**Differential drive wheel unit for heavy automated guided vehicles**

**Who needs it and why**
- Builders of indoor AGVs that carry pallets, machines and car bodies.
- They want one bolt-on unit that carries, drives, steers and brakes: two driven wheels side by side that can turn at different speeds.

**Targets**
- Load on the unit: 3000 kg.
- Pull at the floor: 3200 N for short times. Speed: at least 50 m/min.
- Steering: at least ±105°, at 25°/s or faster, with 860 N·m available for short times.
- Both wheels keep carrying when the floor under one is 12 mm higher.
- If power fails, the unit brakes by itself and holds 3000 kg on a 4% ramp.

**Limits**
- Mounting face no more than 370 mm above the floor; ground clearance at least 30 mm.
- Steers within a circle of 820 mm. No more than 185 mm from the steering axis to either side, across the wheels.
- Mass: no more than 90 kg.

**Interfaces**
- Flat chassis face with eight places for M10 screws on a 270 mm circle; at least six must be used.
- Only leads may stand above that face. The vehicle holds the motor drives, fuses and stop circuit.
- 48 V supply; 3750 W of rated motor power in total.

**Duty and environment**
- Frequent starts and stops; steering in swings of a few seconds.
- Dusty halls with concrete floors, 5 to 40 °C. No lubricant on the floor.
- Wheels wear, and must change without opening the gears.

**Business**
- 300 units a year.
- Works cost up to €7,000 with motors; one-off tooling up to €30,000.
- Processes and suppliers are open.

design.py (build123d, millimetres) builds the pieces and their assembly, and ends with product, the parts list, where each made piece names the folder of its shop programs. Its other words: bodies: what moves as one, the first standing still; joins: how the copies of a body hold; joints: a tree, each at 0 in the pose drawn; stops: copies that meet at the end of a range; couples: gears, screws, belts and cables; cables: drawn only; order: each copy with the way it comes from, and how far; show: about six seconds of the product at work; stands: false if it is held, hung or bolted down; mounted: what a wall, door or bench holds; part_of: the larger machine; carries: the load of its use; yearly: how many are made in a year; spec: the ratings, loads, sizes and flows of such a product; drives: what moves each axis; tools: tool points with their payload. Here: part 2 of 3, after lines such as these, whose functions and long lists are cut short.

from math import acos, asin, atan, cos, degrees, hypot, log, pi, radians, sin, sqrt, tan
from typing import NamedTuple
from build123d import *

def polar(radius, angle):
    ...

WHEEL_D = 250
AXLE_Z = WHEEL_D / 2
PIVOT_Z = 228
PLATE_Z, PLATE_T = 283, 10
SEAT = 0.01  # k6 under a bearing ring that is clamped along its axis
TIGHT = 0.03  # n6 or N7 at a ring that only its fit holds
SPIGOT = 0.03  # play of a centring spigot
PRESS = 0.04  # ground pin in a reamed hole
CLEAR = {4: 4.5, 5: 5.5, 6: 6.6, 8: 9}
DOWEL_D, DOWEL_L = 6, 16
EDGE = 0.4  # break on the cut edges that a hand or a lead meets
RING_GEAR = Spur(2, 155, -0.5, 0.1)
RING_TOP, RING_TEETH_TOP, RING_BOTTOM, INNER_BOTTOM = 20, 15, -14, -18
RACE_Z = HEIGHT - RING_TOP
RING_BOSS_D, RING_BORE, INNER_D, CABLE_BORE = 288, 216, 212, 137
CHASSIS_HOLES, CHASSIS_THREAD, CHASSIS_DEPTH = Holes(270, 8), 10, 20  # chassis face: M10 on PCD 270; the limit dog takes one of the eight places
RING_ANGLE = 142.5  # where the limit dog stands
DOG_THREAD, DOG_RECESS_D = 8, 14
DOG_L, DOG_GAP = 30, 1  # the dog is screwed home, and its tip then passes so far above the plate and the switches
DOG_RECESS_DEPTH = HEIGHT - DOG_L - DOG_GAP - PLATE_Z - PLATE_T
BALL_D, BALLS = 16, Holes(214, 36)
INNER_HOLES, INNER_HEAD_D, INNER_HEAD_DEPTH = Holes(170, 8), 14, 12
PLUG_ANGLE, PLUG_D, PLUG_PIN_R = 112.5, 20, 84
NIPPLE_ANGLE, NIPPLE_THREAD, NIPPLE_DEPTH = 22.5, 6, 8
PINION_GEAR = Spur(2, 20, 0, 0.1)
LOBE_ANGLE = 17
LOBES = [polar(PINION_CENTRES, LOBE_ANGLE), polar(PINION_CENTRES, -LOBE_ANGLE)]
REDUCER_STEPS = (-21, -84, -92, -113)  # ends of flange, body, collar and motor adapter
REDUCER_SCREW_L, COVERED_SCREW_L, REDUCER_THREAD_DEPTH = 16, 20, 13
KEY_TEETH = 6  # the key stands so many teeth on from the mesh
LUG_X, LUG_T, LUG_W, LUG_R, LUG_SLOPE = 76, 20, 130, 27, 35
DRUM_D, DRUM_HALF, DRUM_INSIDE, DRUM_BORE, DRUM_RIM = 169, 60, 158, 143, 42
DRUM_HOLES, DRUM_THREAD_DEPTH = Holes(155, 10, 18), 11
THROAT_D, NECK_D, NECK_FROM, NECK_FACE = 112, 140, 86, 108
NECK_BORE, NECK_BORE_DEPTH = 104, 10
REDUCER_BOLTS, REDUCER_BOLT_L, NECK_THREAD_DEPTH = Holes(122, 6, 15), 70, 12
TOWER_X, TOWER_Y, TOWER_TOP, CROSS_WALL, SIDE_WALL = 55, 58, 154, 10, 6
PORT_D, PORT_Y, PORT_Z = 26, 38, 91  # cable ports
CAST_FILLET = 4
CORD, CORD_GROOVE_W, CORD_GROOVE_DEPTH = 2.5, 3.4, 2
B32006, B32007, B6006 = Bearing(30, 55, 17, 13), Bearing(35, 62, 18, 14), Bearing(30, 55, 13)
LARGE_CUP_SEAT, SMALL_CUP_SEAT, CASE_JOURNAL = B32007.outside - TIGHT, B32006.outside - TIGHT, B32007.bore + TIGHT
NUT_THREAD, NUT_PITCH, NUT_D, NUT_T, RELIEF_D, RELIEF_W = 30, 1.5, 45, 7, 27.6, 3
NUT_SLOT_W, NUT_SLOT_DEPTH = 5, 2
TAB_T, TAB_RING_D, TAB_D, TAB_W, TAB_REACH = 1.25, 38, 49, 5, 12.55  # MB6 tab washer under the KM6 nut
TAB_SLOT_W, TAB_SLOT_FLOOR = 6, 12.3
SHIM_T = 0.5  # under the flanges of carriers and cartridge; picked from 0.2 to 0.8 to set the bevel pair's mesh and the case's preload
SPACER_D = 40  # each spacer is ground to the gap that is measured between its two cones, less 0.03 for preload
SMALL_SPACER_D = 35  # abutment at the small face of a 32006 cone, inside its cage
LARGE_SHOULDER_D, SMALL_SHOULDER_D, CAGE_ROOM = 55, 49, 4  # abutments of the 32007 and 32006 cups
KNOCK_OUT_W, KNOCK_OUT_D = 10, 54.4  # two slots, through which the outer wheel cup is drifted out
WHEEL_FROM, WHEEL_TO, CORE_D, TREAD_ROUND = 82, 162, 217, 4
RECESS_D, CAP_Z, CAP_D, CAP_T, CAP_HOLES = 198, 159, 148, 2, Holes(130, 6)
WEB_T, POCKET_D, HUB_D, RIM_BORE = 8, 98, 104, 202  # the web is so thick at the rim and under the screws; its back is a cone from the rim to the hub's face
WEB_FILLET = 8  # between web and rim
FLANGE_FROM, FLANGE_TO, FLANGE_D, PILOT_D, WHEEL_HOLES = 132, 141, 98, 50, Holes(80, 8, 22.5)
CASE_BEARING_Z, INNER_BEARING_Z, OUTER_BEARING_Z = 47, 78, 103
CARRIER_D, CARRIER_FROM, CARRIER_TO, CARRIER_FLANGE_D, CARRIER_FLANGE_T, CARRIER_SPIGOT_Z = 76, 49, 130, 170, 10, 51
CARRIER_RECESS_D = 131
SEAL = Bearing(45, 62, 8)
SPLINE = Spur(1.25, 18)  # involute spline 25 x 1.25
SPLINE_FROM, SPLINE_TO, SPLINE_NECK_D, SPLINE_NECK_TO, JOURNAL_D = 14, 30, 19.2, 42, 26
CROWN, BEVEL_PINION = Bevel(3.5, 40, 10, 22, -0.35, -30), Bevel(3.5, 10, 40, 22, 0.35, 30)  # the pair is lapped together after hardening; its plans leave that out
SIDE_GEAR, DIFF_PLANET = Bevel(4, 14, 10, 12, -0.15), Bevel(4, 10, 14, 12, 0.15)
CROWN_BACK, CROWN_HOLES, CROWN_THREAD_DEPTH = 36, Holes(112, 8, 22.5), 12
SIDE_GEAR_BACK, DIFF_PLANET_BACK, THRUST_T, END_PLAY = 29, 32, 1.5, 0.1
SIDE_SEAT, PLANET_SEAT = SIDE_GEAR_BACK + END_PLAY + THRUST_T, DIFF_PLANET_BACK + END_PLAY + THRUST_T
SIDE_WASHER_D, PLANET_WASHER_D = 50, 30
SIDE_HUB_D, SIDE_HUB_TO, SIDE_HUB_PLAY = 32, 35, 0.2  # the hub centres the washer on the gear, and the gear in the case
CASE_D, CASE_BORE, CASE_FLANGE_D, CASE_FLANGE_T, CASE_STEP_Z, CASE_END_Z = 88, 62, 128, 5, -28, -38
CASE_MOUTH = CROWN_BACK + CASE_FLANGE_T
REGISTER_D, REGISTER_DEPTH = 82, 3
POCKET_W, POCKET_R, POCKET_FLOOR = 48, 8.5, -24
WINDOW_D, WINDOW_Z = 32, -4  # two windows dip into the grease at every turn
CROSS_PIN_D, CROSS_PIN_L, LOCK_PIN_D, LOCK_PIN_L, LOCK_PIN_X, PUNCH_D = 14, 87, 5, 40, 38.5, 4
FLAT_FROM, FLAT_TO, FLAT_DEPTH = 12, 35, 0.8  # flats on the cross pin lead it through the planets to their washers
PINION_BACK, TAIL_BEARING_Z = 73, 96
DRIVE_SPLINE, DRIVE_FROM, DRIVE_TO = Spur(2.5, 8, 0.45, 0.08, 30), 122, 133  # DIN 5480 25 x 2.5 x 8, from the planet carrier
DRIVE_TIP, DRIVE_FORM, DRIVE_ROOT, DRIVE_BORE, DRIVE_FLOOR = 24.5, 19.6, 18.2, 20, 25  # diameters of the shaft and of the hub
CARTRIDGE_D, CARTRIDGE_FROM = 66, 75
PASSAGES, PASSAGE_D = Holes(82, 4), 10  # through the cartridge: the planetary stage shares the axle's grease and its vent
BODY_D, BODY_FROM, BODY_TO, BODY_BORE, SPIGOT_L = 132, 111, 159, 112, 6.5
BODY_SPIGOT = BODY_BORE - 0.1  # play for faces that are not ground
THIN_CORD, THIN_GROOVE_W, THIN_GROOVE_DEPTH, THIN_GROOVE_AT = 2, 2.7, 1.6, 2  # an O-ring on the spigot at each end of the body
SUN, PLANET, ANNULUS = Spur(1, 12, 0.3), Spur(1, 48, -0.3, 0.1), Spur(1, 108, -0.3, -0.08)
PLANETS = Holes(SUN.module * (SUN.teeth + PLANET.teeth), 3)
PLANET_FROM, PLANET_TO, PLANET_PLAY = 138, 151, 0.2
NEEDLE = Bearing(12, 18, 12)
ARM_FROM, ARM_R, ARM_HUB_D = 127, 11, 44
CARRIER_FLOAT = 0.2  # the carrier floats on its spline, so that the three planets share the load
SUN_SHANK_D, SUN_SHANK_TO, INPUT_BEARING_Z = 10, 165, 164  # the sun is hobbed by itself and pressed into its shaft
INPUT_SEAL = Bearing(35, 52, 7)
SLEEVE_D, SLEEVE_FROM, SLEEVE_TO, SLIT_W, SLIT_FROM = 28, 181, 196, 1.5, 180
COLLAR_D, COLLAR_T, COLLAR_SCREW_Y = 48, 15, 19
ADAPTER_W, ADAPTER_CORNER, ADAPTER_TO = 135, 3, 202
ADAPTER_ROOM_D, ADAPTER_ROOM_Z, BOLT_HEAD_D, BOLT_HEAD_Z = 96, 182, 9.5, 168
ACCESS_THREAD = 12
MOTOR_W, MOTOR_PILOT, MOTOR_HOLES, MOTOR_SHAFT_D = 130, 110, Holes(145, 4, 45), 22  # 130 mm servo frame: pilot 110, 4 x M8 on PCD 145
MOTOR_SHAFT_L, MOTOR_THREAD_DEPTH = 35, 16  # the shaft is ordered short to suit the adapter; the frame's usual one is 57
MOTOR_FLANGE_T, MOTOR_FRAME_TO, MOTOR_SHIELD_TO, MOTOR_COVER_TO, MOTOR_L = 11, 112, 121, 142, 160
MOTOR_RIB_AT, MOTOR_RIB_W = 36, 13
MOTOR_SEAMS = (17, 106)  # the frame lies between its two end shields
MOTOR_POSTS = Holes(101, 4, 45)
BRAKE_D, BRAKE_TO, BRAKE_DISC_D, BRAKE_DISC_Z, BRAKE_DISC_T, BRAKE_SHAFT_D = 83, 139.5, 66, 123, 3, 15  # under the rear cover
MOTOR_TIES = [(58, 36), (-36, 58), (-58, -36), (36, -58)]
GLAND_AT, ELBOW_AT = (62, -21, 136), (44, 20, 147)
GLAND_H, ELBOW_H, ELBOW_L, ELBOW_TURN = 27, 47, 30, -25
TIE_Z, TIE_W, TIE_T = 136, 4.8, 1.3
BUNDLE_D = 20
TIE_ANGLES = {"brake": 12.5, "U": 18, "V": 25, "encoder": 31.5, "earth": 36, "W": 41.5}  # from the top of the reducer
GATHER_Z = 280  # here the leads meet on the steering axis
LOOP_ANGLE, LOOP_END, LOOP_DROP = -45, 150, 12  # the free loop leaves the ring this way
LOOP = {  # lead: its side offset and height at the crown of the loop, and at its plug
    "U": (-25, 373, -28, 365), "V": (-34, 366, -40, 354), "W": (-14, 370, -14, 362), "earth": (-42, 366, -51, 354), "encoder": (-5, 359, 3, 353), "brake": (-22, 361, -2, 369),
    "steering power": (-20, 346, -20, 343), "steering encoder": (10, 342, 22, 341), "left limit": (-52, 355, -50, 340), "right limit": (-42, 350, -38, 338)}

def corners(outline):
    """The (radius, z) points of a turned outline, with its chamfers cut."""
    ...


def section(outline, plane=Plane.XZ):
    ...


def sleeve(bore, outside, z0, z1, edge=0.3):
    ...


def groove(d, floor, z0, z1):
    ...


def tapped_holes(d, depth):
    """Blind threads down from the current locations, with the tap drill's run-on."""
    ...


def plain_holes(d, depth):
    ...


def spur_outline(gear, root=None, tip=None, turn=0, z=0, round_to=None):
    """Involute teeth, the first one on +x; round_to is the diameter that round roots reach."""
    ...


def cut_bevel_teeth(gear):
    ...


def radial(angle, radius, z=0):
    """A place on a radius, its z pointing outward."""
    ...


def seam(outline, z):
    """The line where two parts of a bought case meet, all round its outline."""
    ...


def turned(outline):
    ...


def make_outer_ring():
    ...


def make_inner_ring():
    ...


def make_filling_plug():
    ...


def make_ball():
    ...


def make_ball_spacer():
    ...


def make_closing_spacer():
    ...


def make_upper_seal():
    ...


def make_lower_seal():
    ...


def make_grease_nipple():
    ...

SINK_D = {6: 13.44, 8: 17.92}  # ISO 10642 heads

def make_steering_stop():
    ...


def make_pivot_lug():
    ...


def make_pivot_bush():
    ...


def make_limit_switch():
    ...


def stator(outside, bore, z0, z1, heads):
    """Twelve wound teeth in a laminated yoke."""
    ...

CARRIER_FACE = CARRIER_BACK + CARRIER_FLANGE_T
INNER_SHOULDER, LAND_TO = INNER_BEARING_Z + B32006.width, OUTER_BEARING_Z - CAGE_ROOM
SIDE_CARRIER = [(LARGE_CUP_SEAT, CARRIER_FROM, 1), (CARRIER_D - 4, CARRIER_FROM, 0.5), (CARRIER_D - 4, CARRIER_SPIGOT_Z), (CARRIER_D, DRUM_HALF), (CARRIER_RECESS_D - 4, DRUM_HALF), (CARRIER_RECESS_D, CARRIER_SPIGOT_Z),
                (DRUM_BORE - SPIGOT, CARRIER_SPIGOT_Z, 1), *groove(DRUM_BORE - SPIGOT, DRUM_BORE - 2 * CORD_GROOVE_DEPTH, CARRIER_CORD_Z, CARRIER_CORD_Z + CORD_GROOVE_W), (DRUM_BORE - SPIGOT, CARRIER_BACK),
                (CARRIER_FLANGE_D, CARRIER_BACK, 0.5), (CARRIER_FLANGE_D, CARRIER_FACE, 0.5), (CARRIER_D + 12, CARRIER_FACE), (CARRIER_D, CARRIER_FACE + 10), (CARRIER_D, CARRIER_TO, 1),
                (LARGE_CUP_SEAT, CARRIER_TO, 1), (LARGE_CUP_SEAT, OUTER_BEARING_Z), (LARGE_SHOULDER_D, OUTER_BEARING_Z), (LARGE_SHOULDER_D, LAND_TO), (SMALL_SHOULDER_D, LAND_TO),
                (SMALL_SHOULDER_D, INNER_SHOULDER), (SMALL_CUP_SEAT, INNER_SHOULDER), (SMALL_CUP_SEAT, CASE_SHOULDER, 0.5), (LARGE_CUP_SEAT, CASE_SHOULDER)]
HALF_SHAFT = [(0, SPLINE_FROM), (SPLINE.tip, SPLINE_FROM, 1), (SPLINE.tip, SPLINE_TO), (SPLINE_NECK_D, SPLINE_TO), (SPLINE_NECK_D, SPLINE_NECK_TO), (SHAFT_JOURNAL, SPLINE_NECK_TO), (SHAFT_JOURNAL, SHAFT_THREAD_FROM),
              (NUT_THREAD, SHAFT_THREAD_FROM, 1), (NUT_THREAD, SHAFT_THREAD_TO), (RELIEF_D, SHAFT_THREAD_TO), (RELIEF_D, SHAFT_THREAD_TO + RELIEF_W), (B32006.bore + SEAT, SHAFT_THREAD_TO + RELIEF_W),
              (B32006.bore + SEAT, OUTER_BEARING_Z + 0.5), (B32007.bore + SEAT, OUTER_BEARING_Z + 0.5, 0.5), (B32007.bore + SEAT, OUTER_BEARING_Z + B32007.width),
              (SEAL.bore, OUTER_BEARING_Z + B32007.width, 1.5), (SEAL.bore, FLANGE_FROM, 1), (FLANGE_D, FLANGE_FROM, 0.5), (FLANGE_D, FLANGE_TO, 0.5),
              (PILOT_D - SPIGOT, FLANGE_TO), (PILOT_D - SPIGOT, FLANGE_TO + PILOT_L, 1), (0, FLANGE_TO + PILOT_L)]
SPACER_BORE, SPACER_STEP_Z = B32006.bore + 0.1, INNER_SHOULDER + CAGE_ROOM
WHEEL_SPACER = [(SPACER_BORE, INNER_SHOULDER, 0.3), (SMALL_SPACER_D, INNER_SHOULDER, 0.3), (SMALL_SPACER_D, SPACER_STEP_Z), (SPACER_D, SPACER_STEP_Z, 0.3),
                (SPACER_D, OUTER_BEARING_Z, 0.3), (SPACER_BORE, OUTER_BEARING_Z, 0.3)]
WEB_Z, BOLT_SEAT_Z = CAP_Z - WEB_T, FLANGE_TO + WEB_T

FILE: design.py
WHEEL_CORE = [(PILOT_D, FLANGE_TO, 1), (HUB_D, FLANGE_TO), (RECESS_D, WEB_Z), (RIM_BORE, WHEEL_FROM), (CORE_D, WHEEL_FROM), (CORE_D, WHEEL_TO),
              (RECESS_D, WHEEL_TO, 1), (RECESS_D, CAP_Z), (POCKET_D, CAP_Z, 0.5), (POCKET_D, BOLT_SEAT_Z), (PILOT_D, BOLT_SEAT_Z, 0.5)]
TREAD = [(CORE_D, WHEEL_FROM), (WHEEL_D, WHEEL_FROM + 0.5), (WHEEL_D, WHEEL_TO - 0.5), (CORE_D, WHEEL_TO)]


def make_side_carrier():
    with BuildPart() as carrier:
        revolve(section(SIDE_CARRIER), Axis.Z)
        fillet([e for e in carrier.edges().filter_by(GeomType.CIRCLE) if abs(e.center().Z - DRUM_HALF) < 0.01 and e.radius < CARRIER_RECESS_D / 2], CAST_FILLET - 1)
        with Locations(*[(x, y, CARRIER_FACE) for x, y in DRUM_HOLES.points()]):
            plain_holes(CLEAR[6], CARRIER_FLANGE_T)
        with BuildSketch(Plane.XY.offset(INNER_SHOULDER)):
            SlotOverall(KNOCK_OUT_D, KNOCK_OUT_W)
        extrude(amount=LAND_TO - INNER_SHOULDER, mode=Mode.SUBTRACT)
    return carrier.part


def flange_shim(spigot, outside, holes, screw):
    with BuildPart() as shim:
        with BuildSketch():
            Circle(outside / 2)
            Circle(spigot / 2 + 0.2, mode=Mode.SUBTRACT)
            with Locations(*holes.points()):
                Circle(CLEAR[screw] / 2, mode=Mode.SUBTRACT)
        extrude(amount=SHIM_T)
    return shim.part


def make_case_shim():
    return flange_shim(DRUM_BORE, DRUM_D, DRUM_HOLES, 6)


def make_half_shaft():
    with BuildPart() as shaft:
        revolve(section(HALF_SHAFT), Axis.Z)
        with BuildSketch(Plane.XY.offset(SPLINE_FROM)):
            Circle(SPLINE.tip)
            add(spur_outline(SPLINE, tip=SPLINE.tip + 0.1), mode=Mode.SUBTRACT)
        extrude(amount=SPLINE_TO - SPLINE_FROM, mode=Mode.SUBTRACT)
        with Locations(*[(x, y, FLANGE_TO) for x, y in WHEEL_HOLES.points()]):
            plain_holes(8, FLANGE_TO - FLANGE_FROM)
    return shaft.part


def make_wheel_spacer():
    return turned(WHEEL_SPACER)


def make_wheel_core():
    with BuildPart() as core:
        revolve(section(WHEEL_CORE), Axis.Z)
        fillet([e for e in core.edges().filter_by(GeomType.CIRCLE) if abs(e.center().Z - WEB_Z) < 0.01], WEB_FILLET)
        with Locations(*[(x, y, BOLT_SEAT_Z) for x, y in WHEEL_HOLES.points()]):
            plain_holes(CLEAR[8], WEB_T)
        with Locations(*[(x, y, CAP_Z) for x, y in CAP_HOLES.points()]):
            plain_holes(6, CAP_Z - FLANGE_TO)
    return core.part


def make_tread():
    with BuildPart() as tread:  # hot-cast polyurethane rubber (AU), 95 Shore A, for 1500 kg; no other rubber bears that
        revolve(section(TREAD), Axis.Z)
        fillet(tread.edges().filter_by(GeomType.CIRCLE).group_by(SortBy.RADIUS)[-1], TREAD_ROUND)
    return tread.part


def make_hub_cap():
    with BuildPart() as cap:
        with BuildSketch():
            Circle(CAP_D / 2)
            with Locations(*CAP_HOLES.points()):
                Circle(CLEAR[6] / 2, mode=Mode.SUBTRACT)
        extrude(amount=CAP_T)
    return cap.part


# ---------------------------------------------------------------- Differential and bevel pair

def bevel_rim(gear):
    """The blank from the toe's root over both tips to the heel's root."""
    below = -gear.dedendum - 0.5
    return [gear.at(below, True), gear.at(gear.addendum, True), gear.at(gear.addendum), gear.at(below)]


def journal(way):
    """The end of the case that carries a bearing, from its shoulder to the seat of the side gear's hub."""
    end = CASE_BEARING_Z + B32007.width - 0.5
    return [(SEAL.bore, way * CASE_BEARING_Z), (CASE_JOURNAL, way * CASE_BEARING_Z), (CASE_JOURNAL, way * end, 0.8), (JOURNAL_D, way * end, 0.8), (JOURNAL_D, way * HUB_FLOOR, 0.5),
            (HUB_BORE, way * HUB_FLOOR), (HUB_BORE, way * SIDE_SEAT, 0.5)]


LID_FACE, HUB_BORE, HUB_FLOOR = CASE_MOUTH + CASE_FLANGE_T, SIDE_HUB_D + SIDE_HUB_PLAY, SIDE_HUB_TO + 1
DIFF_CASE = [(CASE_BORE, -SIDE_SEAT), (CASE_BORE, CASE_MOUTH - REGISTER_DEPTH - 0.5), (REGISTER_D, CASE_MOUTH - REGISTER_DEPTH - 0.5), (REGISTER_D, CASE_MOUTH, 0.6), (CASE_FLANGE_D, CASE_MOUTH, 0.5),
             (CASE_FLANGE_D, CROWN_BACK, 0.5), (CASE_D - SPIGOT, CROWN_BACK), (CASE_D - SPIGOT, CASE_STEP_Z, 1), (CASE_BORE + 8, CASE_STEP_Z), (CASE_BORE + 8, CASE_END_Z, 2), (SEAL.bore, CASE_END_Z), *journal(-1)]
DIFF_LID = [(SIDE_WASHER_D + 2, SIDE_SEAT, 0.5), (SIDE_WASHER_D + 2, CASE_MOUTH - REGISTER_DEPTH), (REGISTER_D - SPIGOT, CASE_MOUTH - REGISTER_DEPTH, 0.5), (REGISTER_D - SPIGOT, CASE_MOUTH),
            (CASE_FLANGE_D, CASE_MOUTH, 0.5), (CASE_FLANGE_D, LID_FACE, 0.5), (SEAL.bore, LID_FACE), *journal(1)]
CROWN_RIM, SIDE_RIM, PLANET_RIM, PINION_RIM = (bevel_rim(g) for g in (CROWN, SIDE_GEAR, DIFF_PLANET, BEVEL_PINION))
CROWN_WHEEL = [(CASE_D, CROWN_RIM[0][1], 0.5), *CROWN_RIM, (CROWN_RIM[-1][0], CROWN_BACK, 1), (CASE_D, CROWN_BACK, 1)]
SPLINE_BORE, SPLINE_FLOOR = SPLINE.root + 0.8, SPLINE.tip + 0.3
SIDE_GEAR_BLANK = [(SPLINE_BORE, SIDE_RIM[0][1], 0.5), *SIDE_RIM, (SIDE_RIM[-1][0], SIDE_GEAR_BACK, 0.5), (SIDE_HUB_D, SIDE_GEAR_BACK), (SIDE_HUB_D, SIDE_HUB_TO, 0.8),
                   (SPLINE_BORE, SIDE_HUB_TO, 0.5)]
DIFF_PLANET_BLANK = [(CROSS_PIN_D + SPIGOT, PLANET_RIM[0][1], 0.5), *PLANET_RIM, (PLANET_RIM[-1][0], DIFF_PLANET_BACK), (CROSS_PIN_D + SPIGOT, DIFF_PLANET_BACK, 0.5)]
CROSS_PIN = [(0, -CROSS_PIN_L / 2), (CROSS_PIN_D - 0.02, -CROSS_PIN_L / 2, 0.8), (CROSS_PIN_D - 0.02, CROSS_PIN_L / 2, 0.8), (0, CROSS_PIN_L / 2)]
NUT_Z = TAIL_BEARING_Z + B32006.width
PINION_THREAD_FROM = NUT_Z + 0.5
BEVEL_PINION_BLANK = [(0, PINION_RIM[1][1]), *PINION_RIM[1:3], (SPACER_D, PINION_BACK), (B32006.bore + SEAT, PINION_BACK), (B32006.bore + SEAT, PINION_THREAD_FROM - RELIEF_W), (RELIEF_D, PINION_THREAD_FROM - RELIEF_W),
                      (RELIEF_D, PINION_THREAD_FROM), (NUT_THREAD, PINION_THREAD_FROM), (NUT_THREAD, DRIVE_FROM, 1), (DRIVE_TIP, DRIVE_FROM), (DRIVE_TIP, DRIVE_TO, 0.5), (0, DRIVE_TO)]
PINION_END_THREAD_DEPTH, PINION_END_NECK_DEPTH = 14, 3  # the hole's mouth clears the run-out of the end screw's thread
TAB_SLOT_FROM, TAB_SLOT_TO = NUT_Z, DRIVE_FROM + TAB_SLOT_W / 2  # the centres of its round ends
HEAD_SHOULDER = PINION_BACK + B32006.width
PINION_SPACER = sleeve(SPACER_BORE, SMALL_SPACER_D, HEAD_SHOULDER, TAIL_BEARING_Z)
CARTRIDGE_SPIGOT_Z, CARTRIDGE_BACK = NECK_FACE - NECK_BORE_DEPTH + 1, NECK_FACE + SHIM_T
CARTRIDGE_CORD_Z = CARTRIDGE_SPIGOT_Z + 2.5
THIN_GROOVE_D, BODY_CORD_Z = BODY_BORE - 2 * THIN_GROOVE_DEPTH, (BODY_FROM + THIN_GROOVE_AT, BODY_TO - THIN_GROOVE_AT - THIN_GROOVE_W)
PINION_CARTRIDGE = [(SMALL_CUP_SEAT, CARTRIDGE_FROM, 1), (CARTRIDGE_D, CARTRIDGE_FROM, 0.5), (CARTRIDGE_D, CARTRIDGE_SPIGOT_Z, 2), (NECK_BORE - SPIGOT, CARTRIDGE_SPIGOT_Z, 1),
                    *groove(NECK_BORE - SPIGOT, NECK_BORE - 2 * CORD_GROOVE_DEPTH, CARTRIDGE_CORD_Z, CARTRIDGE_CORD_Z + CORD_GROOVE_W), (NECK_BORE - SPIGOT, CARTRIDGE_BACK), (NECK_D, CARTRIDGE_BACK, 0.3), (NECK_D, BODY_FROM, 0.5),
                    (BODY_SPIGOT, BODY_FROM), *groove(BODY_SPIGOT, THIN_GROOVE_D, BODY_CORD_Z[0], BODY_CORD_Z[0] + THIN_GROOVE_W), (BODY_SPIGOT, BODY_FROM + SPIGOT_L, 0.5),
                    (NECK_BORE - 2, BODY_FROM + SPIGOT_L), (NECK_BORE - 10, NECK_FACE - 1), (SMALL_CUP_SEAT, NECK_FACE - 1, 0.5),
                    (SMALL_CUP_SEAT, TAIL_BEARING_Z), (SMALL_SHOULDER_D, TAIL_BEARING_Z), (SMALL_SHOULDER_D, HEAD_SHOULDER), (SMALL_CUP_SEAT, HEAD_SHOULDER)]


def make_differential_case():
    with BuildPart() as case:
        revolve(section(DIFF_CASE), Axis.Z)
        with BuildSketch(Plane.XY.offset(POCKET_FLOOR)):  # room and thrust faces for the planets
            RectangleRounded(2 * PLANET_SEAT, POCKET_W, POCKET_R)
        extrude(amount=CASE_MOUTH - POCKET_FLOOR, mode=Mode.SUBTRACT)
        Cylinder(CROSS_PIN_D / 2, CASE_D, rotation=(0, 90, 0), mode=Mode.SUBTRACT)
        with Locations((0, 0, WINDOW_Z)):
            Cylinder(WINDOW_D / 2, CASE_D, rotation=(90, 0, 0), mode=Mode.SUBTRACT)
        with Locations(Pos(LOCK_PIN_X, 0, CASE_STEP_Z) * Rot(180, 0, 0)):
            plain_holes(LOCK_PIN_D, LOCK_PIN_L + 1)
            plain_holes(PUNCH_D, CASE_MOUTH - CASE_STEP_Z)  # the pin is driven out through this
        with Locations(*[(x, y, CASE_MOUTH) for x, y in CROWN_HOLES.points()]):
            plain_holes(CLEAR[8], CASE_FLANGE_T)
    return case.part


def make_differential_lid():
    with BuildPart() as lid:
        revolve(section(DIFF_LID), Axis.Z)
        with Locations(*[(x, y, LID_FACE) for x, y in CROWN_HOLES.points()]):
            plain_holes(CLEAR[8], CASE_FLANGE_T)
    return lid.part


def make_crown_wheel():
    with BuildPart() as crown:
        revolve(section(CROWN_WHEEL), Axis.Z)
        with Locations(*[(x, y, CROWN_BACK) for x, y in CROWN_HOLES.points()]):
            tapped_holes(8, CROWN_THREAD_DEPTH)
        cut_bevel_teeth(CROWN)
    return crown.part


def make_bevel_pinion():
    with BuildPart() as pinion:
        revolve(section(BEVEL_PINION_BLANK), Axis.Z)
        with BuildSketch(Plane.XY.offset(DRIVE_FROM)):
            Circle(DRIVE_TIP)
            add(spur_outline(DRIVE_SPLINE, DRIVE_FORM, DRIVE_TIP + 0.1, round_to=DRIVE_ROOT), mode=Mode.SUBTRACT)
        extrude(amount=DRIVE_TO - DRIVE_FROM, mode=Mode.SUBTRACT)
        with BuildSketch(Plane.XZ.offset(-TAB_SLOT_FLOOR)):  # groove for the tab washer's inner tab
            with Locations((0, (TAB_SLOT_FROM + TAB_SLOT_TO) / 2)):
                SlotCenterToCenter(TAB_SLOT_TO - TAB_SLOT_FROM, TAB_SLOT_W, rotation=90)
        extrude(amount=-NUT_THREAD / 4, mode=Mode.SUBTRACT)
        with Locations((0, 0, DRIVE_TO)):
            tapped_holes(6, PINION_END_THREAD_DEPTH)
            plain_holes(CLEAR[6], PINION_END_NECK_DEPTH)
        cut_bevel_teeth(BEVEL_PINION)
    return pinion.part


SPLINE_HUB, DRIVE_HUB = SPLINE._replace(backlash=-0.08), DRIVE_SPLINE._replace(backlash=-0.04)


def make_side_gear():
    with BuildPart() as gear:
        revolve(section(SIDE_GEAR_BLANK), Axis.Z)
        extrude(spur_outline(SPLINE_HUB, SPLINE_BORE - 0.2, SPLINE_FLOOR), SIDE_HUB_TO, dir=(0, 0, 1), mode=Mode.SUBTRACT)
        cut_bevel_teeth(SIDE_GEAR)
    return gear.part


def make_differential_planet():
    with BuildPart() as planet:
        revolve(section(DIFF_PLANET_BLANK), Axis.Z)
        cut_bevel_teeth(DIFF_PLANET)
    return planet.part


def make_cross_pin():
    with BuildPart() as pin:
        revolve(section(CROSS_PIN), Axis.Z)
        with Locations((0, 0, LOCK_PIN_X)):
            Cylinder(LOCK_PIN_D / 2 + 0.05, CROSS_PIN_D, rotation=(0, 90, 0), mode=Mode.SUBTRACT)
        with Locations(*[(side * CROSS_PIN_D / 2, 0, end * (FLAT_FROM + FLAT_TO) / 2) for side in (1, -1) for end in (1, -1)]):  # they face the side gears, and bear no load
            Box(2 * FLAT_DEPTH, CROSS_PIN_D, FLAT_TO - FLAT_FROM, mode=Mode.SUBTRACT)
    return pin.part


SIDE_WASHER_BORE, PLANET_WASHER_BORE = SIDE_HUB_D + 0.3, CROSS_PIN_D + 0.3


def flat_ring(bore, outside, thickness):
    with BuildPart() as ring:
        with BuildSketch():
            Circle(outside / 2)
            Circle(bore / 2, mode=Mode.SUBTRACT)
        extrude(amount=thickness)
    return ring.part


def make_side_washer():
    return flat_ring(SIDE_WASHER_BORE, SIDE_WASHER_D, THRUST_T)


def make_planet_washer():
    return flat_ring(PLANET_WASHER_BORE, PLANET_WASHER_D, THRUST_T)


def make_pinion_spacer():
    return turned(PINION_SPACER)


def make_pinion_cartridge():
    with BuildPart() as cartridge:
        revolve(section(PINION_CARTRIDGE), Axis.Z)
        with Locations(*[(x, y, BODY_FROM) for x, y in REDUCER_BOLTS.points()]):
            plain_holes(CLEAR[5], BODY_FROM - CARTRIDGE_BACK)
        with Locations(*[(x, y, BODY_FROM) for x, y in PASSAGES.points()]):
            plain_holes(PASSAGE_D, BODY_FROM - CARTRIDGE_SPIGOT_Z)
    return cartridge.part


def make_pinion_shim():
    return flange_shim(NECK_BORE, NECK_D, REDUCER_BOLTS, 5)


# ---------------------------------------------------------------- Planetary stage and motor adapter

ANNULUS_BORE = ANNULUS.module * (ANNULUS.teeth + 2 * ANNULUS.shift - 1.8)
ANNULUS_FLOOR = ANNULUS.tip + ANNULUS.module / 2
REDUCER_BODY = [(BODY_BORE, BODY_FROM, 1), (BODY_D, BODY_FROM, 0.3), (BODY_D, BODY_TO, 0.3), (BODY_BORE, BODY_TO, 1), (BODY_BORE, PLANET_TO + 1), (ANNULUS_BORE, PLANET_TO + 1),
                (ANNULUS_BORE, PLANET_FROM - 1), (BODY_BORE, PLANET_FROM - 1)]
ARM_TO = PLANET_FROM - PLANET_PLAY
CARRIER_WASHER_D, CARRIER_WASHER_T = 30, 4
CARRIER_WASHER = [(CLEAR[6], 0), (CARRIER_WASHER_D, 0), (CARRIER_WASHER_D, CARRIER_WASHER_T, 0.3), (SINK_D[6], CARRIER_WASHER_T), (CLEAR[6], CARRIER_WASHER_T - (SINK_D[6] - CLEAR[6]) / 2)]
CARRIER_SEAT_Z = DRIVE_TO - CARRIER_FLOAT
PLANET_CARRIER = [(DRIVE_BORE, DRIVE_FROM, 0.8), (SPACER_D - 4, DRIVE_FROM, 0.5), (SPACER_D - 4, ARM_FROM), (PLANETS.circle + 2 * ARM_R + 1, ARM_FROM), (PLANETS.circle + 2 * ARM_R + 1, ARM_TO),
                  (CARRIER_WASHER_D + 1, ARM_TO), (CARRIER_WASHER_D + 1, CARRIER_SEAT_Z), (DRIVE_BORE, CARRIER_SEAT_Z)]
PLANET_BORE = NEEDLE.outside - 0.02  # the low limit of N6, the seat of a drawn cup HK1212
PLANET_GEAR = sleeve(PLANET_BORE, PLANET.tip, PLANET_FROM, PLANET_TO, 0.4)
PLANET_PIN = [(0, ARM_FROM), (NEEDLE.bore, ARM_FROM, 0.8), (NEEDLE.bore, PLANET_TO + PLANET_PLAY), (2 * ARM_R, PLANET_TO + PLANET_PLAY), (2 * ARM_R, PLANET_TO + 3, 0.5), (0, PLANET_TO + 3)]
PIN_HOLE_D = NEEDLE.bore - PRESS
SUN_FROM, SUN_TO, SUN_SEAT = PLANET_FROM - 0.5, PLANET_TO + 1, SUN_SHANK_D - TIGHT
SUN_GEAR = [(0, SUN_FROM), (SUN.tip, SUN_FROM, 0.5), (SUN.tip, SUN_TO), (SUN_SHANK_D, SUN_TO), (SUN_SHANK_D, SUN_SHANK_TO, 0.6), (0, SUN_SHANK_TO)]
INPUT_SHOULDER = INPUT_BEARING_Z + B6006.width
SHAFT_CLIP, BORE_CLIP = (28.6, 1.5), (58, 2)  # groove and thickness: DIN 471 30 and DIN 472 55
SUN_BORE_FLOOR = ADAPTER_TO - MOTOR_SHAFT_L - 1
SUN_SHAFT = [(SUN_SEAT, SUN_TO, 0.3), (INPUT_SEAL.bore, SUN_TO, 1.5), (INPUT_SEAL.bore, INPUT_BEARING_Z), (B6006.bore + SEAT, INPUT_BEARING_Z),
             *groove(B6006.bore + SEAT, SHAFT_CLIP[0], INPUT_SHOULDER, INPUT_SHOULDER + SHAFT_CLIP[1] + 0.1), (B6006.bore + SEAT, SLEEVE_FROM, 0.5), (SLEEVE_D, SLEEVE_FROM), (SLEEVE_D, SLEEVE_TO, 0.5),
             (MOTOR_SHAFT_D, SLEEVE_TO, 0.5), (MOTOR_SHAFT_D, SUN_BORE_FLOOR), (SUN_SEAT, SUN_BORE_FLOOR)]
PILOT_DEPTH, ADAPTER_WALL_Z = 6, 155
SEAL_SHOULDER = ADAPTER_WALL_Z + INPUT_SEAL.width
ADAPTER_SPIGOT = [(BODY_SPIGOT, BODY_TO), *groove(BODY_SPIGOT, THIN_GROOVE_D, BODY_CORD_Z[1] + THIN_GROOVE_W, BODY_CORD_Z[1]), (BODY_SPIGOT, BODY_TO - SPIGOT_L, 0.5),
                  (ADAPTER_ROOM_D, BODY_TO - SPIGOT_L), (ADAPTER_ROOM_D, ADAPTER_WALL_Z), (0, ADAPTER_WALL_Z), (0, BODY_TO)]
ADAPTER_BORE = [(0, ADAPTER_WALL_Z), (INPUT_SEAL.outside + 2, ADAPTER_WALL_Z), (INPUT_SEAL.outside, ADAPTER_WALL_Z + 1), (INPUT_SEAL.outside, SEAL_SHOULDER), (SMALL_SHOULDER_D, SEAL_SHOULDER),
                (SMALL_SHOULDER_D, INPUT_BEARING_Z), (B6006.outside, INPUT_BEARING_Z), *groove(B6006.outside, BORE_CLIP[0], INPUT_SHOULDER, INPUT_SHOULDER + BORE_CLIP[1] + 0.15),
                (B6006.outside, ADAPTER_ROOM_Z - 0.5), (B6006.outside + 1, ADAPTER_ROOM_Z), (ADAPTER_ROOM_D, ADAPTER_ROOM_Z), (ADAPTER_ROOM_D, ADAPTER_TO - PILOT_DEPTH),
                (MOTOR_PILOT, ADAPTER_TO - PILOT_DEPTH), (MOTOR_PILOT, ADAPTER_TO - 0.3), (MOTOR_PILOT + 0.6, ADAPTER_TO), (0, ADAPTER_TO)]
COLLAR_Z = SLEEVE_FROM + COLLAR_T / 2


def make_reducer_body():
    with BuildPart() as body:
        revolve(section(REDUCER_BODY), Axis.Z)
        with Locations(*[(x, y, BODY_TO) for x, y in REDUCER_BOLTS.points()]):
            plain_holes(CLEAR[5], BODY_TO - BODY_FROM)
        extrude(spur_outline(ANNULUS, ANNULUS_BORE - 0.2, ANNULUS_FLOOR, 180 / ANNULUS.teeth, BODY_FROM), BODY_TO - BODY_FROM, dir=(0, 0, 1), mode=Mode.SUBTRACT)
    return body.part


def arms_outline():
    with BuildSketch() as arms:
        Circle(ARM_HUB_D / 2)
        with PolarLocations(PLANETS.circle / 4, PLANETS.count):
            SlotCenterToCenter(PLANETS.circle / 2, 2 * ARM_R)
        fillet([v for v in arms.vertices() if abs(hypot(v.X, v.Y) - ARM_HUB_D / 2) < 0.01 and abs(v.Y) > 0.01], 8)
    return arms.sketch


def make_planet_carrier():
    with BuildPart() as carrier:
        revolve(section(PLANET_CARRIER), Axis.Z)
        extrude(arms_outline(), ARM_TO, mode=Mode.INTERSECT)
        with BuildSketch():
            add(spur_outline(DRIVE_HUB, DRIVE_BORE - 0.2, DRIVE_FLOOR))
            with Locations(*PLANETS.points()):
                Circle(PIN_HOLE_D / 2)
        extrude(amount=ARM_TO, mode=Mode.SUBTRACT)
    return carrier.part


def make_carrier_washer():
    return turned(CARRIER_WASHER)


def make_planet_gear():
    with BuildPart() as planet:
        revolve(section(PLANET_GEAR), Axis.Z)
        extrude(spur_outline(PLANET, tip=PLANET.tip + 0.1), PLANET_TO, dir=(0, 0, 1), mode=Mode.INTERSECT)
    return planet.part


def make_planet_pin():
    return turned(PLANET_PIN)


def make_sun_gear():
    with BuildPart() as sun:
        revolve(section(SUN_GEAR), Axis.Z)
        with BuildSketch(Plane.XY.offset(SUN_FROM)):
            Circle(SUN.tip)
            add(spur_outline(SUN, tip=SUN.tip + 0.1), mode=Mode.SUBTRACT)
        extrude(amount=SUN_TO - SUN_FROM, mode=Mode.SUBTRACT)
    return sun.part


def make_sun_shaft():
    with BuildPart() as shaft:
        revolve(section(SUN_SHAFT), Axis.Z)
        with Locations((0, 0, SLIT_FROM)):  # the collar draws the slit sleeve onto the motor's shaft
            Box(SLIT_W, 2 * SLEEVE_D, SLEEVE_TO - SLIT_FROM, align=(Align.CENTER, Align.CENTER, Align.MIN), mode=Mode.SUBTRACT)
    return shaft.part


def adapter_outline():
    with BuildSketch() as square:
        Rectangle(ADAPTER_W, ADAPTER_W)
        chamfer(square.vertices(), ADAPTER_CORNER)
    return square.sketch


def make_motor_adapter():
    with BuildPart() as adapter:
        extrude(Pos(0, 0, BODY_TO) * adapter_outline(), ADAPTER_TO - BODY_TO)
        chamfer(adapter.faces().filter_by(Plane.XY).edges(), EDGE)
        revolve(section(ADAPTER_SPIGOT), Axis.Z)
        revolve(section(ADAPTER_BORE), Axis.Z, mode=Mode.SUBTRACT)
        with Locations((0, 0, ADAPTER_TO)):
            with Locations(*REDUCER_BOLTS.points()):
                CounterBoreHole(CLEAR[5] / 2, BOLT_HEAD_D / 2, ADAPTER_TO - BOLT_HEAD_Z)
            with Locations(*MOTOR_HOLES.points()):
                tapped_holes(8, MOTOR_THREAD_DEPTH)
        with Locations(Pos(-ADAPTER_W / 2, COLLAR_SCREW_Y, COLLAR_Z) * Rot(0, -90, 0)):  # way to the clamp screw from below
            plain_holes(ACCESS_THREAD, ADAPTER_W / 4)
    return adapter.part


def make_clamp_collar():
    with BuildPart() as collar:
        revolve(section(sleeve(SLEEVE_D, COLLAR_D, SLEEVE_FROM, SLEEVE_FROM + COLLAR_T, 0.5)), Axis.Z)
        with Locations((0, COLLAR_SCREW_Y, COLLAR_Z)):
            Box(SLIT_W, COLLAR_D / 3, COLLAR_T, mode=Mode.SUBTRACT)
            with Locations(Rot(0, -90, 0) * Pos(0, 0, COLLAR_D / 2)):
                CounterBoreHole(6 / 2, 10.5 / 2, COLLAR_D / 2 - 6, COLLAR_D)
                plain_holes(CLEAR[6], COLLAR_D / 2)
    return collar.part

# ---------------------------------------------------------------- Traction servo

def make_traction_motor_case():
    half = MOTOR_W / 2
    with BuildPart() as case:
        with BuildSketch():
            RectangleRounded(MOTOR_W, MOTOR_W, 12)
            with Locations(*MOTOR_HOLES.points()):
                Circle(CLEAR[8] / 2, mode=Mode.SUBTRACT)
        extrude(amount=MOTOR_FLANGE_T)
        with BuildSketch(Plane.XY.offset(MOTOR_FLANGE_T)) as frame:  # round frame with a rib each side of every corner
            Circle(half - 1)
            with PolarLocations(half - 13, 4):
                with Locations((0, MOTOR_RIB_AT), (0, -MOTOR_RIB_AT)):
                    RectangleRounded(24, MOTOR_RIB_W, 3)
        extrude(amount=MOTOR_FRAME_TO - MOTOR_FLANGE_T)
        for z in MOTOR_SEAMS:
            seam(frame.sketch_local, z)
        with BuildSketch(Plane.XY.offset(MOTOR_SEAMS[0])):  # a flute along each rib
            with PolarLocations(half - 0.5, 4):
                with Locations((0, MOTOR_RIB_AT), (0, -MOTOR_RIB_AT)):
                    Circle(1.5)
        extrude(amount=MOTOR_FRAME_TO - MOTOR_SEAMS[0], mode=Mode.SUBTRACT)
        with BuildSketch(Plane.XY.offset(MOTOR_FRAME_TO)):  # finned end shield
            Circle(half - 4.5)
            with PolarLocations(half - 4.5, 36, 5):
                Rectangle(6, 4)
            with Locations(*MOTOR_TIES):
                Circle(7, mode=Mode.SUBTRACT)
        extrude(amount=MOTOR_SHIELD_TO - MOTOR_FRAME_TO)
        with BuildSketch(Plane.XY.offset(MOTOR_FRAME_TO)):
            with Locations(*MOTOR_TIES):
                Circle(6)
        extrude(amount=4)
        with BuildSketch(Plane.XY.offset(MOTOR_SHIELD_TO)):  # rear cover with its screw posts
            Circle(44)
            with PolarLocations(MOTOR_POSTS.circle / 2 - 3.5, MOTOR_POSTS.count, MOTOR_POSTS.start):
                SlotOverall(16, 9)
        extrude(amount=MOTOR_COVER_TO - MOTOR_SHIELD_TO)
        revolve(section([(0, MOTOR_COVER_TO), (80, MOTOR_COVER_TO), (78, MOTOR_L, 1.5), (0, MOTOR_L)]), Axis.Z)
        for (x, y, z), w, start, end in ((GLAND_AT, 40, MOTOR_SHIELD_TO - 4, 155), (ELBOW_AT, 26, MOTOR_SHIELD_TO, MOTOR_L - 0.3)):  # terminal box and encoder socket, each under a plate
            with BuildSketch(Plane.YZ.offset(x - 2)):
                with Locations((y, (start + end) / 2)):
                    RectangleRounded(w, end - start, 3)
            extrude(amount=22 - x)
            with BuildSketch(Plane.YZ.offset(x)) as plate:
                with Locations((y, z)):
                    RectangleRounded(w - 0.8, 2 * (end - z) - 0.4, 2.5)
            extrude(amount=-2)
            extrude(plate.sketch, 5, mode=Mode.SUBTRACT)
        with Locations(radial(0, half, MOTOR_FLANGE_T / 2 - 1)):  # for a lifting eye
            plain_holes(4, 6)
        revolve(section([(0, -5), (MOTOR_PILOT - SPIGOT, -5, 0.5), (MOTOR_PILOT - SPIGOT, 0), (0, 0)]), Axis.Z)
        room = [(0, -5), (26, -5), (26, -1), (52, -1), (52, 14), (116, 14), (116, 104), (47, 104), (47, 118), (22, 118), (22, MOTOR_SHIELD_TO),
                (BRAKE_D + 1, MOTOR_SHIELD_TO), (BRAKE_D + 1, BRAKE_TO + 0.5), (68, BRAKE_TO + 0.5), (68, MOTOR_L - 3), (0, MOTOR_L - 3)]
        revolve(section(room), Axis.Z, mode=Mode.SUBTRACT)
        with Locations(*[(x, y, MOTOR_FLANGE_T) for x, y in MOTOR_TIES]):
            with Locations(*[(0, 0, -3.5)]):
                Box(14, 14, 7, mode=Mode.SUBTRACT)
    return case.part


def make_traction_motor_stator():
    return stator(116, 68, 17, 101, 10)


def make_traction_motor_rotor():
    return turned([(0, -MOTOR_SHAFT_L), (MOTOR_SHAFT_D, -MOTOR_SHAFT_L, 1), (MOTOR_SHAFT_D, -5), (25, -5), (25, 14), (31, 14), (31, 27), (66.5, 27), (66.5, 91), (26, 91), (26, 104), (19.98, 104),
                   (19.98, BRAKE_DISC_Z), (BRAKE_SHAFT_D, BRAKE_DISC_Z), (BRAKE_SHAFT_D, BRAKE_TO), (9, BRAKE_TO), (9, BRAKE_TO + 9), (0, BRAKE_TO + 9)])


def make_traction_motor_front_bearing():
    return turned(sleeve(25.04, 52, -1, 13.95, 1))


def make_traction_motor_rear_bearing():
    return turned(sleeve(20.02, 47, 104.05, 118, 1))


def make_traction_motor_brake():
    """Flange, armature and coil body as the coil holds them open; without current its springs clamp the disc."""
    gap = groove(26, BRAKE_DISC_D + 2, BRAKE_DISC_Z + BRAKE_DISC_T + 0.1, BRAKE_DISC_Z - 0.1)
    return turned([(26, MOTOR_SHIELD_TO), (BRAKE_D, MOTOR_SHIELD_TO), (BRAKE_D, BRAKE_TO, 0.5), (26, BRAKE_TO), *gap])


def make_traction_motor_brake_disc():
    top = BRAKE_DISC_Z + BRAKE_DISC_T
    return turned([(BRAKE_SHAFT_D, BRAKE_DISC_Z), (BRAKE_DISC_D, BRAKE_DISC_Z), (BRAKE_DISC_D, top), (23, top), (23, top + 7), (BRAKE_SHAFT_D, top + 7)])


def make_traction_motor_encoder():
    return turned([(24, BRAKE_TO), (48, BRAKE_TO), (48, MOTOR_L - 4, 1), (0, MOTOR_L - 4), (0, BRAKE_TO + 10), (10, BRAKE_TO + 10), (10, BRAKE_TO + 2), (24, BRAKE_TO + 2)])


def screw_head(d):
    # The servo comes screwed together; only the heads of its own screws are drawn
    with BuildPart() as head:
        revolve(section([(0, 0), (1.7 * d, 0), (1.7 * d, d, d / 10), (0, d)]), Axis.Z)
        socket(0.8 * d, d, 0.55 * d)
    return head.part


def make_power_gland():
    with BuildPart() as gland:
        revolve(section([(0, 0), (32, 0), (32, 10), (34, 10), (34, GLAND_H - 7), (32, GLAND_H - 2), (26, GLAND_H), (21, GLAND_H), (21, GLAND_H - 3), (0, GLAND_H - 3)]), Axis.Z)
        for z, h in ((0, 6), (11, 7)):
            with BuildSketch(Plane.XY.offset(z)):
                RegularPolygon(17.5, 6, major_radius=False)
                Circle(19.3, mode=Mode.INTERSECT)
            extrude(amount=h)
    return gland.part


def make_encoder_elbow():
    """Keyed plug: it rises along z and its cable leaves along x."""
    bend = 13
    with BuildPart() as elbow:
        revolve(section([(0, 0), (24, 0), (24, 13), (22, 13), (22, 14), (26, 14, 0.8), (26, 30, 0.8), (0, 30)]), Axis.Z)
        with BuildLine(Plane.XZ):
            FilletPolyline((0, 29), (0, ELBOW_H), (ELBOW_L - 8, ELBOW_H), radius=bend)
        with BuildSketch(Plane.XY.offset(29)):
            Circle(10.5)
        sweep()
        with BuildSketch(Plane.YZ.offset(ELBOW_L - 9)):  # cable nut, and the collar behind it
            with Locations((0, ELBOW_H)):
                RegularPolygon(12, 6, major_radius=False)
        extrude(amount=9)
        with Locations((ELBOW_L - 13, 0, ELBOW_H)):
            Cylinder(11.5, 4, rotation=(0, 90, 0))
    return elbow.part


def make_cable_tie():
    with BuildPart() as tie:
        for grow, mode in ((TIE_T, Mode.ADD), (0, Mode.SUBTRACT)):
            with BuildSketch(Plane.XY.offset(TIE_Z - TIE_W / 2)):
                inner, outer = BODY_D / 2 + grow, BODY_D / 2 + 8.6 + grow
                first, last, lead = min(TIE_ANGLES.values()) - 2, max(TIE_ANGLES.values()) + 2, degrees(acos(inner / outer))
                with BuildLine():
                    ThreePointArc(polar(inner, lead - first), polar(inner, 180), polar(inner, -last - lead))
                    Line(polar(inner, -last - lead), polar(outer, -last))
                    ThreePointArc(polar(outer, -last), polar(outer, -(first + last) / 2), polar(outer, -first))
                    Line(polar(outer, -first), polar(inner, lead - first))
                make_face()
            extrude(amount=TIE_W, mode=mode)
        with Locations(radial(-74, BODY_D / 2 + 3.3, TIE_Z)):
            Box(8, 8, 6)
    return tie.part


def make_bundle_tie():
    bore = BUNDLE_D - 2  # drawn tight into the soft leads
    with BuildPart() as tie:
        revolve(section(sleeve(bore, bore + 2 * TIE_T, -TIE_W / 2, TIE_W / 2, 0.2)), Axis.Z)
        with Locations((-bore / 2 - 3, 0, 0)):
            Box(5, 7, 7)
    return tie.part


def make_round_plug(d, length):
    """Keyed cable plug; the cable enters at z = 0."""
    with BuildPart() as plug:
        revolve(section([(0, 0), (0.6 * d, 0), (0.85 * d, 0.1 * length), (0.85 * d, 0.3 * length), (0.75 * d, 0.3 * length), (0.75 * d, 0.65 * length), (d, 0.65 * length, 1), (d, length, 1),
                         (0.7 * d, length), (0.7 * d, 0.8 * length), (0, 0.8 * length)]), Axis.Z)
        with Locations((0.35 * d, 0, 0.88 * length)):
            Box(0.15 * d, 0.1 * d, 0.2 * length)
    return plug.part


def make_cable_lug(d, hole):
    with BuildPart() as lug:
        Cylinder(d / 2, 1.4 * d, align=(Align.CENTER, Align.CENTER, Align.MIN))
        with BuildSketch(Plane.XZ):
            with Locations((0, 1.2 * d + hole)):
                SlotOverall(2.4 * hole + 0.4 * d, 1.6 * hole, rotation=90)
            with Locations((0, 1.4 * d + 1.4 * hole)):
                Circle(hole / 2, mode=Mode.SUBTRACT)
        extrude(amount=d / 8, both=True)
    return lug.part


# ---------------------------------------------------------------- Standard parts

def socket(across, top, depth):
    with BuildSketch(Plane.XY.offset(top)) as hexagon:
        RegularPolygon(across / 2, 6, major_radius=False)
    extrude(hexagon.sketch, -depth, mode=Mode.SUBTRACT)


def shank(d, length):
    return [(0, -length), (d, -length, min(d / 10, 0.6))]


def cap_screw(d, length):
    head, key = {4: (7, 3), 5: (8.5, 4), 6: (10, 5), 8: (13, 6)}[d]
    with BuildPart() as screw:
        revolve(section([*shank(d, length), (d, 0), (head, 0), (head, d, d / 12), (0, d)]), Axis.Z)
        socket(key, d, 0.55 * d)
    return screw.part


def button_screw(d, length):
    head, key, high = {6: (10.5, 4, 3.3)}[d]
    with BuildPart() as screw:
        with BuildSketch(Plane.XZ):
            with BuildLine():
                Polyline((0.22 * head, high), (0, high), *corners([*shank(d, length), (d, 0), (head, 0), (head, 0.15 * high)]))
                RadiusArc((head / 2, 0.15 * high), (0.22 * head, high), -0.7 * head)
            make_face()
        revolve(axis=Axis.Z)
        socket(key, high, 0.6 * high)
    return screw.part


def hexagon_screw(d, length):
    with BuildPart() as screw:
        revolve(section([*shank(d, length), (d, 0), (0, 0)]), Axis.Z)
        with BuildSketch():
            RegularPolygon(0.8 * d, 6, major_radius=False)
        extrude(amount=0.7 * d)
    return screw.part


def sunk_screw(d, length):
    with BuildPart() as screw:
        revolve(section([*shank(d, length), (d, (d - SINK_D[d]) / 2), (SINK_D[d], 0), (0, 0)]), Axis.Z)
        socket({6: 4, 8: 5}[d], 0, 0.44 * d)
    return screw.part


def set_screw(d, length):
    with BuildPart() as screw:
        revolve(section([*shank(d, length), (d, 0), (0, 0)]), Axis.Z)
        socket(d / 2, 0, 0.39 * length)
    return screw.part


def dog_point_screw(d, length):
    with BuildPart() as screw:
        revolve(section([*shank(d - 2.5, length), (d - 2.5, d / 2 - length), (d, d / 2 - length, 0.6), (d, 0), (0, 0)]), Axis.Z)
        socket(d / 2, 0, d / 2)
    return screw.part


def low_head_screw(d, length):
    with BuildPart() as screw:
        revolve(section([*shank(d, length), (d, 0), (d + 5, 0), (d + 5, d - 3, 0.5), (0, d - 3)]), Axis.Z)
        socket(d - 3, d - 3, d / 2)
    return screw.part


def dowel(d, length):
    return turned([(0, 0), (d, 0, d / 10), (d, length, d / 10), (0, length)])


def thin_nut(d):
    with BuildPart() as nut:
        with BuildSketch():
            RegularPolygon(6.5, 6, major_radius=False)
            Circle(d / 2, mode=Mode.SUBTRACT)
        extrude(amount=4)
        revolve(section([(0, 0), (13, 0), (15.1, 0.8), (15.1, 3.2), (13, 4), (0, 4)]), Axis.Z, mode=Mode.INTERSECT)
    return nut.part


def slotted_nut(thickness):
    with BuildPart() as nut:
        revolve(section([(NUT_THREAD, 0), (NUT_D - 5, 0), (NUT_D, 1.5), (NUT_D, thickness, 0.5), (NUT_THREAD, thickness)]), Axis.Z)
        with PolarLocations(NUT_D / 2, 4):
            Box(2 * NUT_SLOT_DEPTH, NUT_SLOT_W, 3 * thickness, mode=Mode.SUBTRACT)
    return nut.part


def make_tab_washer():
    floor, tab = NUT_D / 2 - NUT_SLOT_DEPTH + 0.1, NUT_SLOT_W - 0.4
    with BuildPart() as washer:  # one tab is bent into a slot of the nut once that is tight; it goes on as drawn, bent
        with BuildSketch():
            Circle(TAB_RING_D / 2)
            with PolarLocations(TAB_RING_D / 2 - 1, 12, 360 / 13, 360 * 12 / 13):
                Rectangle((TAB_D - TAB_RING_D) / 2 + 0.9, tab, align=(Align.MIN, Align.CENTER))
            Rectangle(floor + TAB_T, tab, align=(Align.MIN, Align.CENTER))
            Circle(NUT_THREAD / 2 + 0.1, mode=Mode.SUBTRACT)
            with Locations((0, TAB_REACH)):
                Rectangle(TAB_W, 4, align=(Align.CENTER, Align.MIN))
        extrude(amount=TAB_T)
        with Locations((floor, 0, 0)):
            Box(TAB_T, tab, 5, align=(Align.MIN, Align.CENTER, Align.MIN))
    return washer.part


def tapered_cone(b):
    """Inner ring with its rollers; its back face is z = 0."""
    wide, narrow, front = b.outside - 4.06, b.outside - 10.06, b.width - b.cup
    return turned([(b.bore, 0, 1), (b.bore + 12, 0), (b.bore + 12, 2), (wide, 2.5), (wide, front), (narrow + 6 / b.cup, b.width - 1), (b.bore + 8, b.width - 1), (b.bore + 8, b.width), (b.bore, b.width, 1)])


def tapered_cup(b):
    return turned([(b.outside - 4, b.width - b.cup), (b.outside, b.width - b.cup, 0.3), (b.outside, b.width, 1), (b.outside - 10, b.width)])


def ball_bearing_ring(b, outer):
    middle = b.bore + 0.32 * (b.outside - b.bore)
    return turned(sleeve(middle + 0.06, b.outside, 0, b.width, 0.6) if outer else sleeve(b.bore, middle, 0, b.width, 0.6))


def shaft_seal(b):
    return turned([(b.outside, 0, 0.5), (b.outside, b.width, 0.5), (b.bore + 1, b.width), (b.bore + 1, 4), (b.bore - 0.6, 2.5), (b.bore + 2, 1), (b.bore + 5, 1), (b.bore + 5, b.width - 2), (b.outside - 4, b.width - 2), (b.outside - 4, 0)])


def o_ring(bore, cord=CORD, depth=CORD_GROOVE_DEPTH):
    with BuildPart() as ring:  # stretched onto its groove, and squeezed by a fifth in the bore
        Torus((bore - depth) / 2, cord / 2)
    return ring.part


def circlip(bore, outside, thickness):
    with BuildPart() as clip:
        add(flat_ring(bore, outside, thickness))
        Box(outside, bore / 6, 3 * thickness, align=(Align.MIN, Align.CENTER, Align.CENTER), mode=Mode.SUBTRACT)
    return clip.part


# ---------------------------------------------------------------- Places

AXLE = Pos(0, 0, AXLE_Z)
LEFT, RIGHT = AXLE * Rot(-90, 0, 0), AXLE * Rot(90, 0, 0)
SIDES = (LEFT, RIGHT)
INPUT = AXLE * Rot(0, -90, 0)
CROSS = (INPUT, AXLE * Rot(0, 90, 0))
MOTOR = INPUT * Pos(0, 0, ADAPTER_TO)
GLAND, SOCKET = (MOTOR * Pos(at) * Rot(0, 90, 0) for at in (GLAND_AT, ELBOW_AT))
ELBOW = SOCKET * Rot(0, 0, ELBOW_TURN)
RACE = Pos(0, 0, RACE_Z)
RING = RACE * Rot(0, 0, RING_ANGLE)
FILLING = RACE * Rot(0, 0, PLUG_ANGLE)
BALL_ANGLES = BALLS.angles()
SPACER_ANGLES, CLOSING_ANGLES = [a + 180 / BALLS.count for a in BALL_ANGLES[1:-1]], [180 / BALLS.count, -180 / BALLS.count]
PLATE_TOP = PLATE_Z + PLATE_T
PIVOTS = [Rot(0, 0, a) * Plane((LUG_X, 0, PIVOT_Z), (0, 1, 0), (1, 0, 0)).location for a in (0, 180)]
STEER = Pos(*LOBES[0], PLATE_Z)
PINION_TURN = LOBE_ANGLE + 180 + ((LOBE_ANGLE - RING_ANGLE) * RING_GEAR.teeth / 360 % 1 - 0.5 + KEY_TEETH) * 360 / PINION_GEAR.teeth
STEER_SHAFT = STEER * Rot(0, 0, PINION_TURN)
STEER_MOTOR = STEER * Pos(0, 0, REDUCER_STEPS[3])
PLANET_PLACES = [INPUT * Rot(0, 0, a) * Pos(PLANETS.circle / 2, 0, 0) for a in PLANETS.angles()]
FLIP = Rot(180, 0, 0)


def up(z):
    return Pos(0, 0, z)


def over(place, points, z):
    return [place * Pos(x, y, z) for x, y in points]


def spot(place, x=0, y=0, z=0):
    return [round(v, 3) for v in (place * Pos(x, y, z)).position]


def between_balls(angle):
    return FILLING * Rot(0, 0, angle) * Pos(BALLS.circle / 2 * cos(pi / BALLS.count), 0) * Rot(90, 0, 0)


def in_loop(along, side, z):
    return spot(Rot(0, 0, LOOP_ANGLE), along, side, z)


def lead_end(name):
    return Pos(in_loop(LOOP_END, *LOOP[name][2:])) * Rot(0, 0, LOOP_ANGLE) * Rot(0, 90 + LOOP_DROP, 0)


def stations(points, turns):
    """A place at each point of the traction bundle's way: z runs along it."""
    legs = [(Vector(b) - Vector(a)).normalized() for a, b in zip(points, points[1:])]
    ways = [(a + b).normalized() for a, b in zip(legs[:1] + legs, legs + legs[-1:])]
    return [Plane(p, x_dir=Vector(0, 1, 0) - way * way.Y, z_dir=way).location * Rot(0, 0, turn) for p, way, turn in zip(points, ways, turns)]


PORT_LEVEL = AXLE_Z + PORT_Z
ARCH = stations([spot(GLAND, z=GLAND_H - 3), (-328, -21, 238), (-300, -22, 252), (-265, -23, 248), (-222, -25, 231), (-182, -28, 212)], [0] * 6)
*RISE, GATHER, LOOP_TIE, _ = stations([(-TOWER_X - 8, -PORT_Y, PORT_LEVEL - 1), (CROSS_WALL - TOWER_X, -PORT_Y, PORT_LEVEL + 1), (-23, -32, 229), (-6, -12, 256), (0, 0, GATHER_Z),
                                       in_loop(66, -21, 353), in_loop(102, -23, 367)], [-40, -45, -60, -80, -100, -150, 0])
CONE_32007_PLACES = [s * up(CASE_BEARING_Z) for s in SIDES] + [s * up(OUTER_BEARING_Z + B32007.width) * FLIP for s in SIDES]
CONE_32006_PLACES = [s * up(INNER_BEARING_Z) for s in SIDES] + [INPUT * up(PINION_BACK), INPUT * up(NUT_Z) * FLIP]
GROMMET_PLACES = [AXLE * Pos(way * (TOWER_X - CROSS_WALL / 2), y, PORT_Z) * Rot(0, 90, 0) for way, y in ((-1, -PORT_Y), (1, PORT_Y), (1, -PORT_Y))]

if __name__ == "__main__":
    ball, ball_spacer, dowel_6x16 = make_ball(), make_ball_spacer(), dowel(DOWEL_D, DOWEL_L)
    lug, pivot_bush, switch, stop = make_pivot_lug(), make_pivot_bush(), make_limit_switch(), make_steering_stop()
    side_carrier, half_shaft, wheel_core, tread, hub_cap = make_side_carrier(), make_half_shaft(), make_wheel_core(), make_tread(), make_hub_cap()
    side_gear, diff_planet, planet_gear, planet_pin = make_side_gear(), make_differential_planet(), make_planet_gear(), make_planet_pin()
    m8x30, m8x25, m8x20, m8x16, m6x20, m5x70, m4x16 = cap_screw(8, 30), cap_screw(8, 25), cap_screw(8, 20), cap_screw(8, 16), cap_screw(6, 20), cap_screw(5, REDUCER_BOLT_L), cap_screw(4, 16)
    reducer_screw, button_m6, sunk_m8, washer_m6 = cap_screw(5, REDUCER_SCREW_L), button_screw(6, 12), sunk_screw(8, 25), flat_ring(6.4, 12, 1.6)
    large_cone, large_cup, small_cone, small_cup = tapered_cone(B32007), tapered_cup(B32007), tapered_cone(B32006), tapered_cup(B32006)
    tie_head, cover_head, plate_head, bundle_tie = screw_head(5), screw_head(3), screw_head(2.5), make_bundle_tie()

    assembly = Compound(children=[
        RING * make_outer_ring(),  # Outer ring-1
        RING * Pos(*CHASSIS_HOLES.points()[0], RING_TOP - DOG_RECESS_DEPTH) * low_head_screw(DOG_THREAD, DOG_L),  # Limit dog-1
        RACE * make_upper_seal(),  # Upper seal-1
        RACE * make_inner_ring(),  # Inner ring-1
        RACE * make_lower_seal(),  # Lower seal-1
        *[FILLING * Pos(*polar(BALLS.circle / 2, a)) * ball for a in BALL_ANGLES],  # Ball
        *[between_balls(a) * ball_spacer for a in SPACER_ANGLES],  # Ball spacer
        *[between_balls(a) * make_closing_spacer() for a in CLOSING_ANGLES],  # Closing spacer
        FILLING * make_filling_plug(),  # Filling plug-1
        FILLING * Pos(PLUG_PIN_R, 0, RING_TEETH_TOP - 30.5) * dowel(DOWEL_D, 30),  # Plug pin-1
        RACE * radial(NIPPLE_ANGLE, CABLE_BORE / 2 - 0.2) * FLIP * make_grease_nipple(),  # Grease nipple-1
        *[p * m8x30 for p in over(RACE, INNER_HOLES.points(), RING_TEETH_TOP - INNER_HEAD_DEPTH)],  # Ring screw
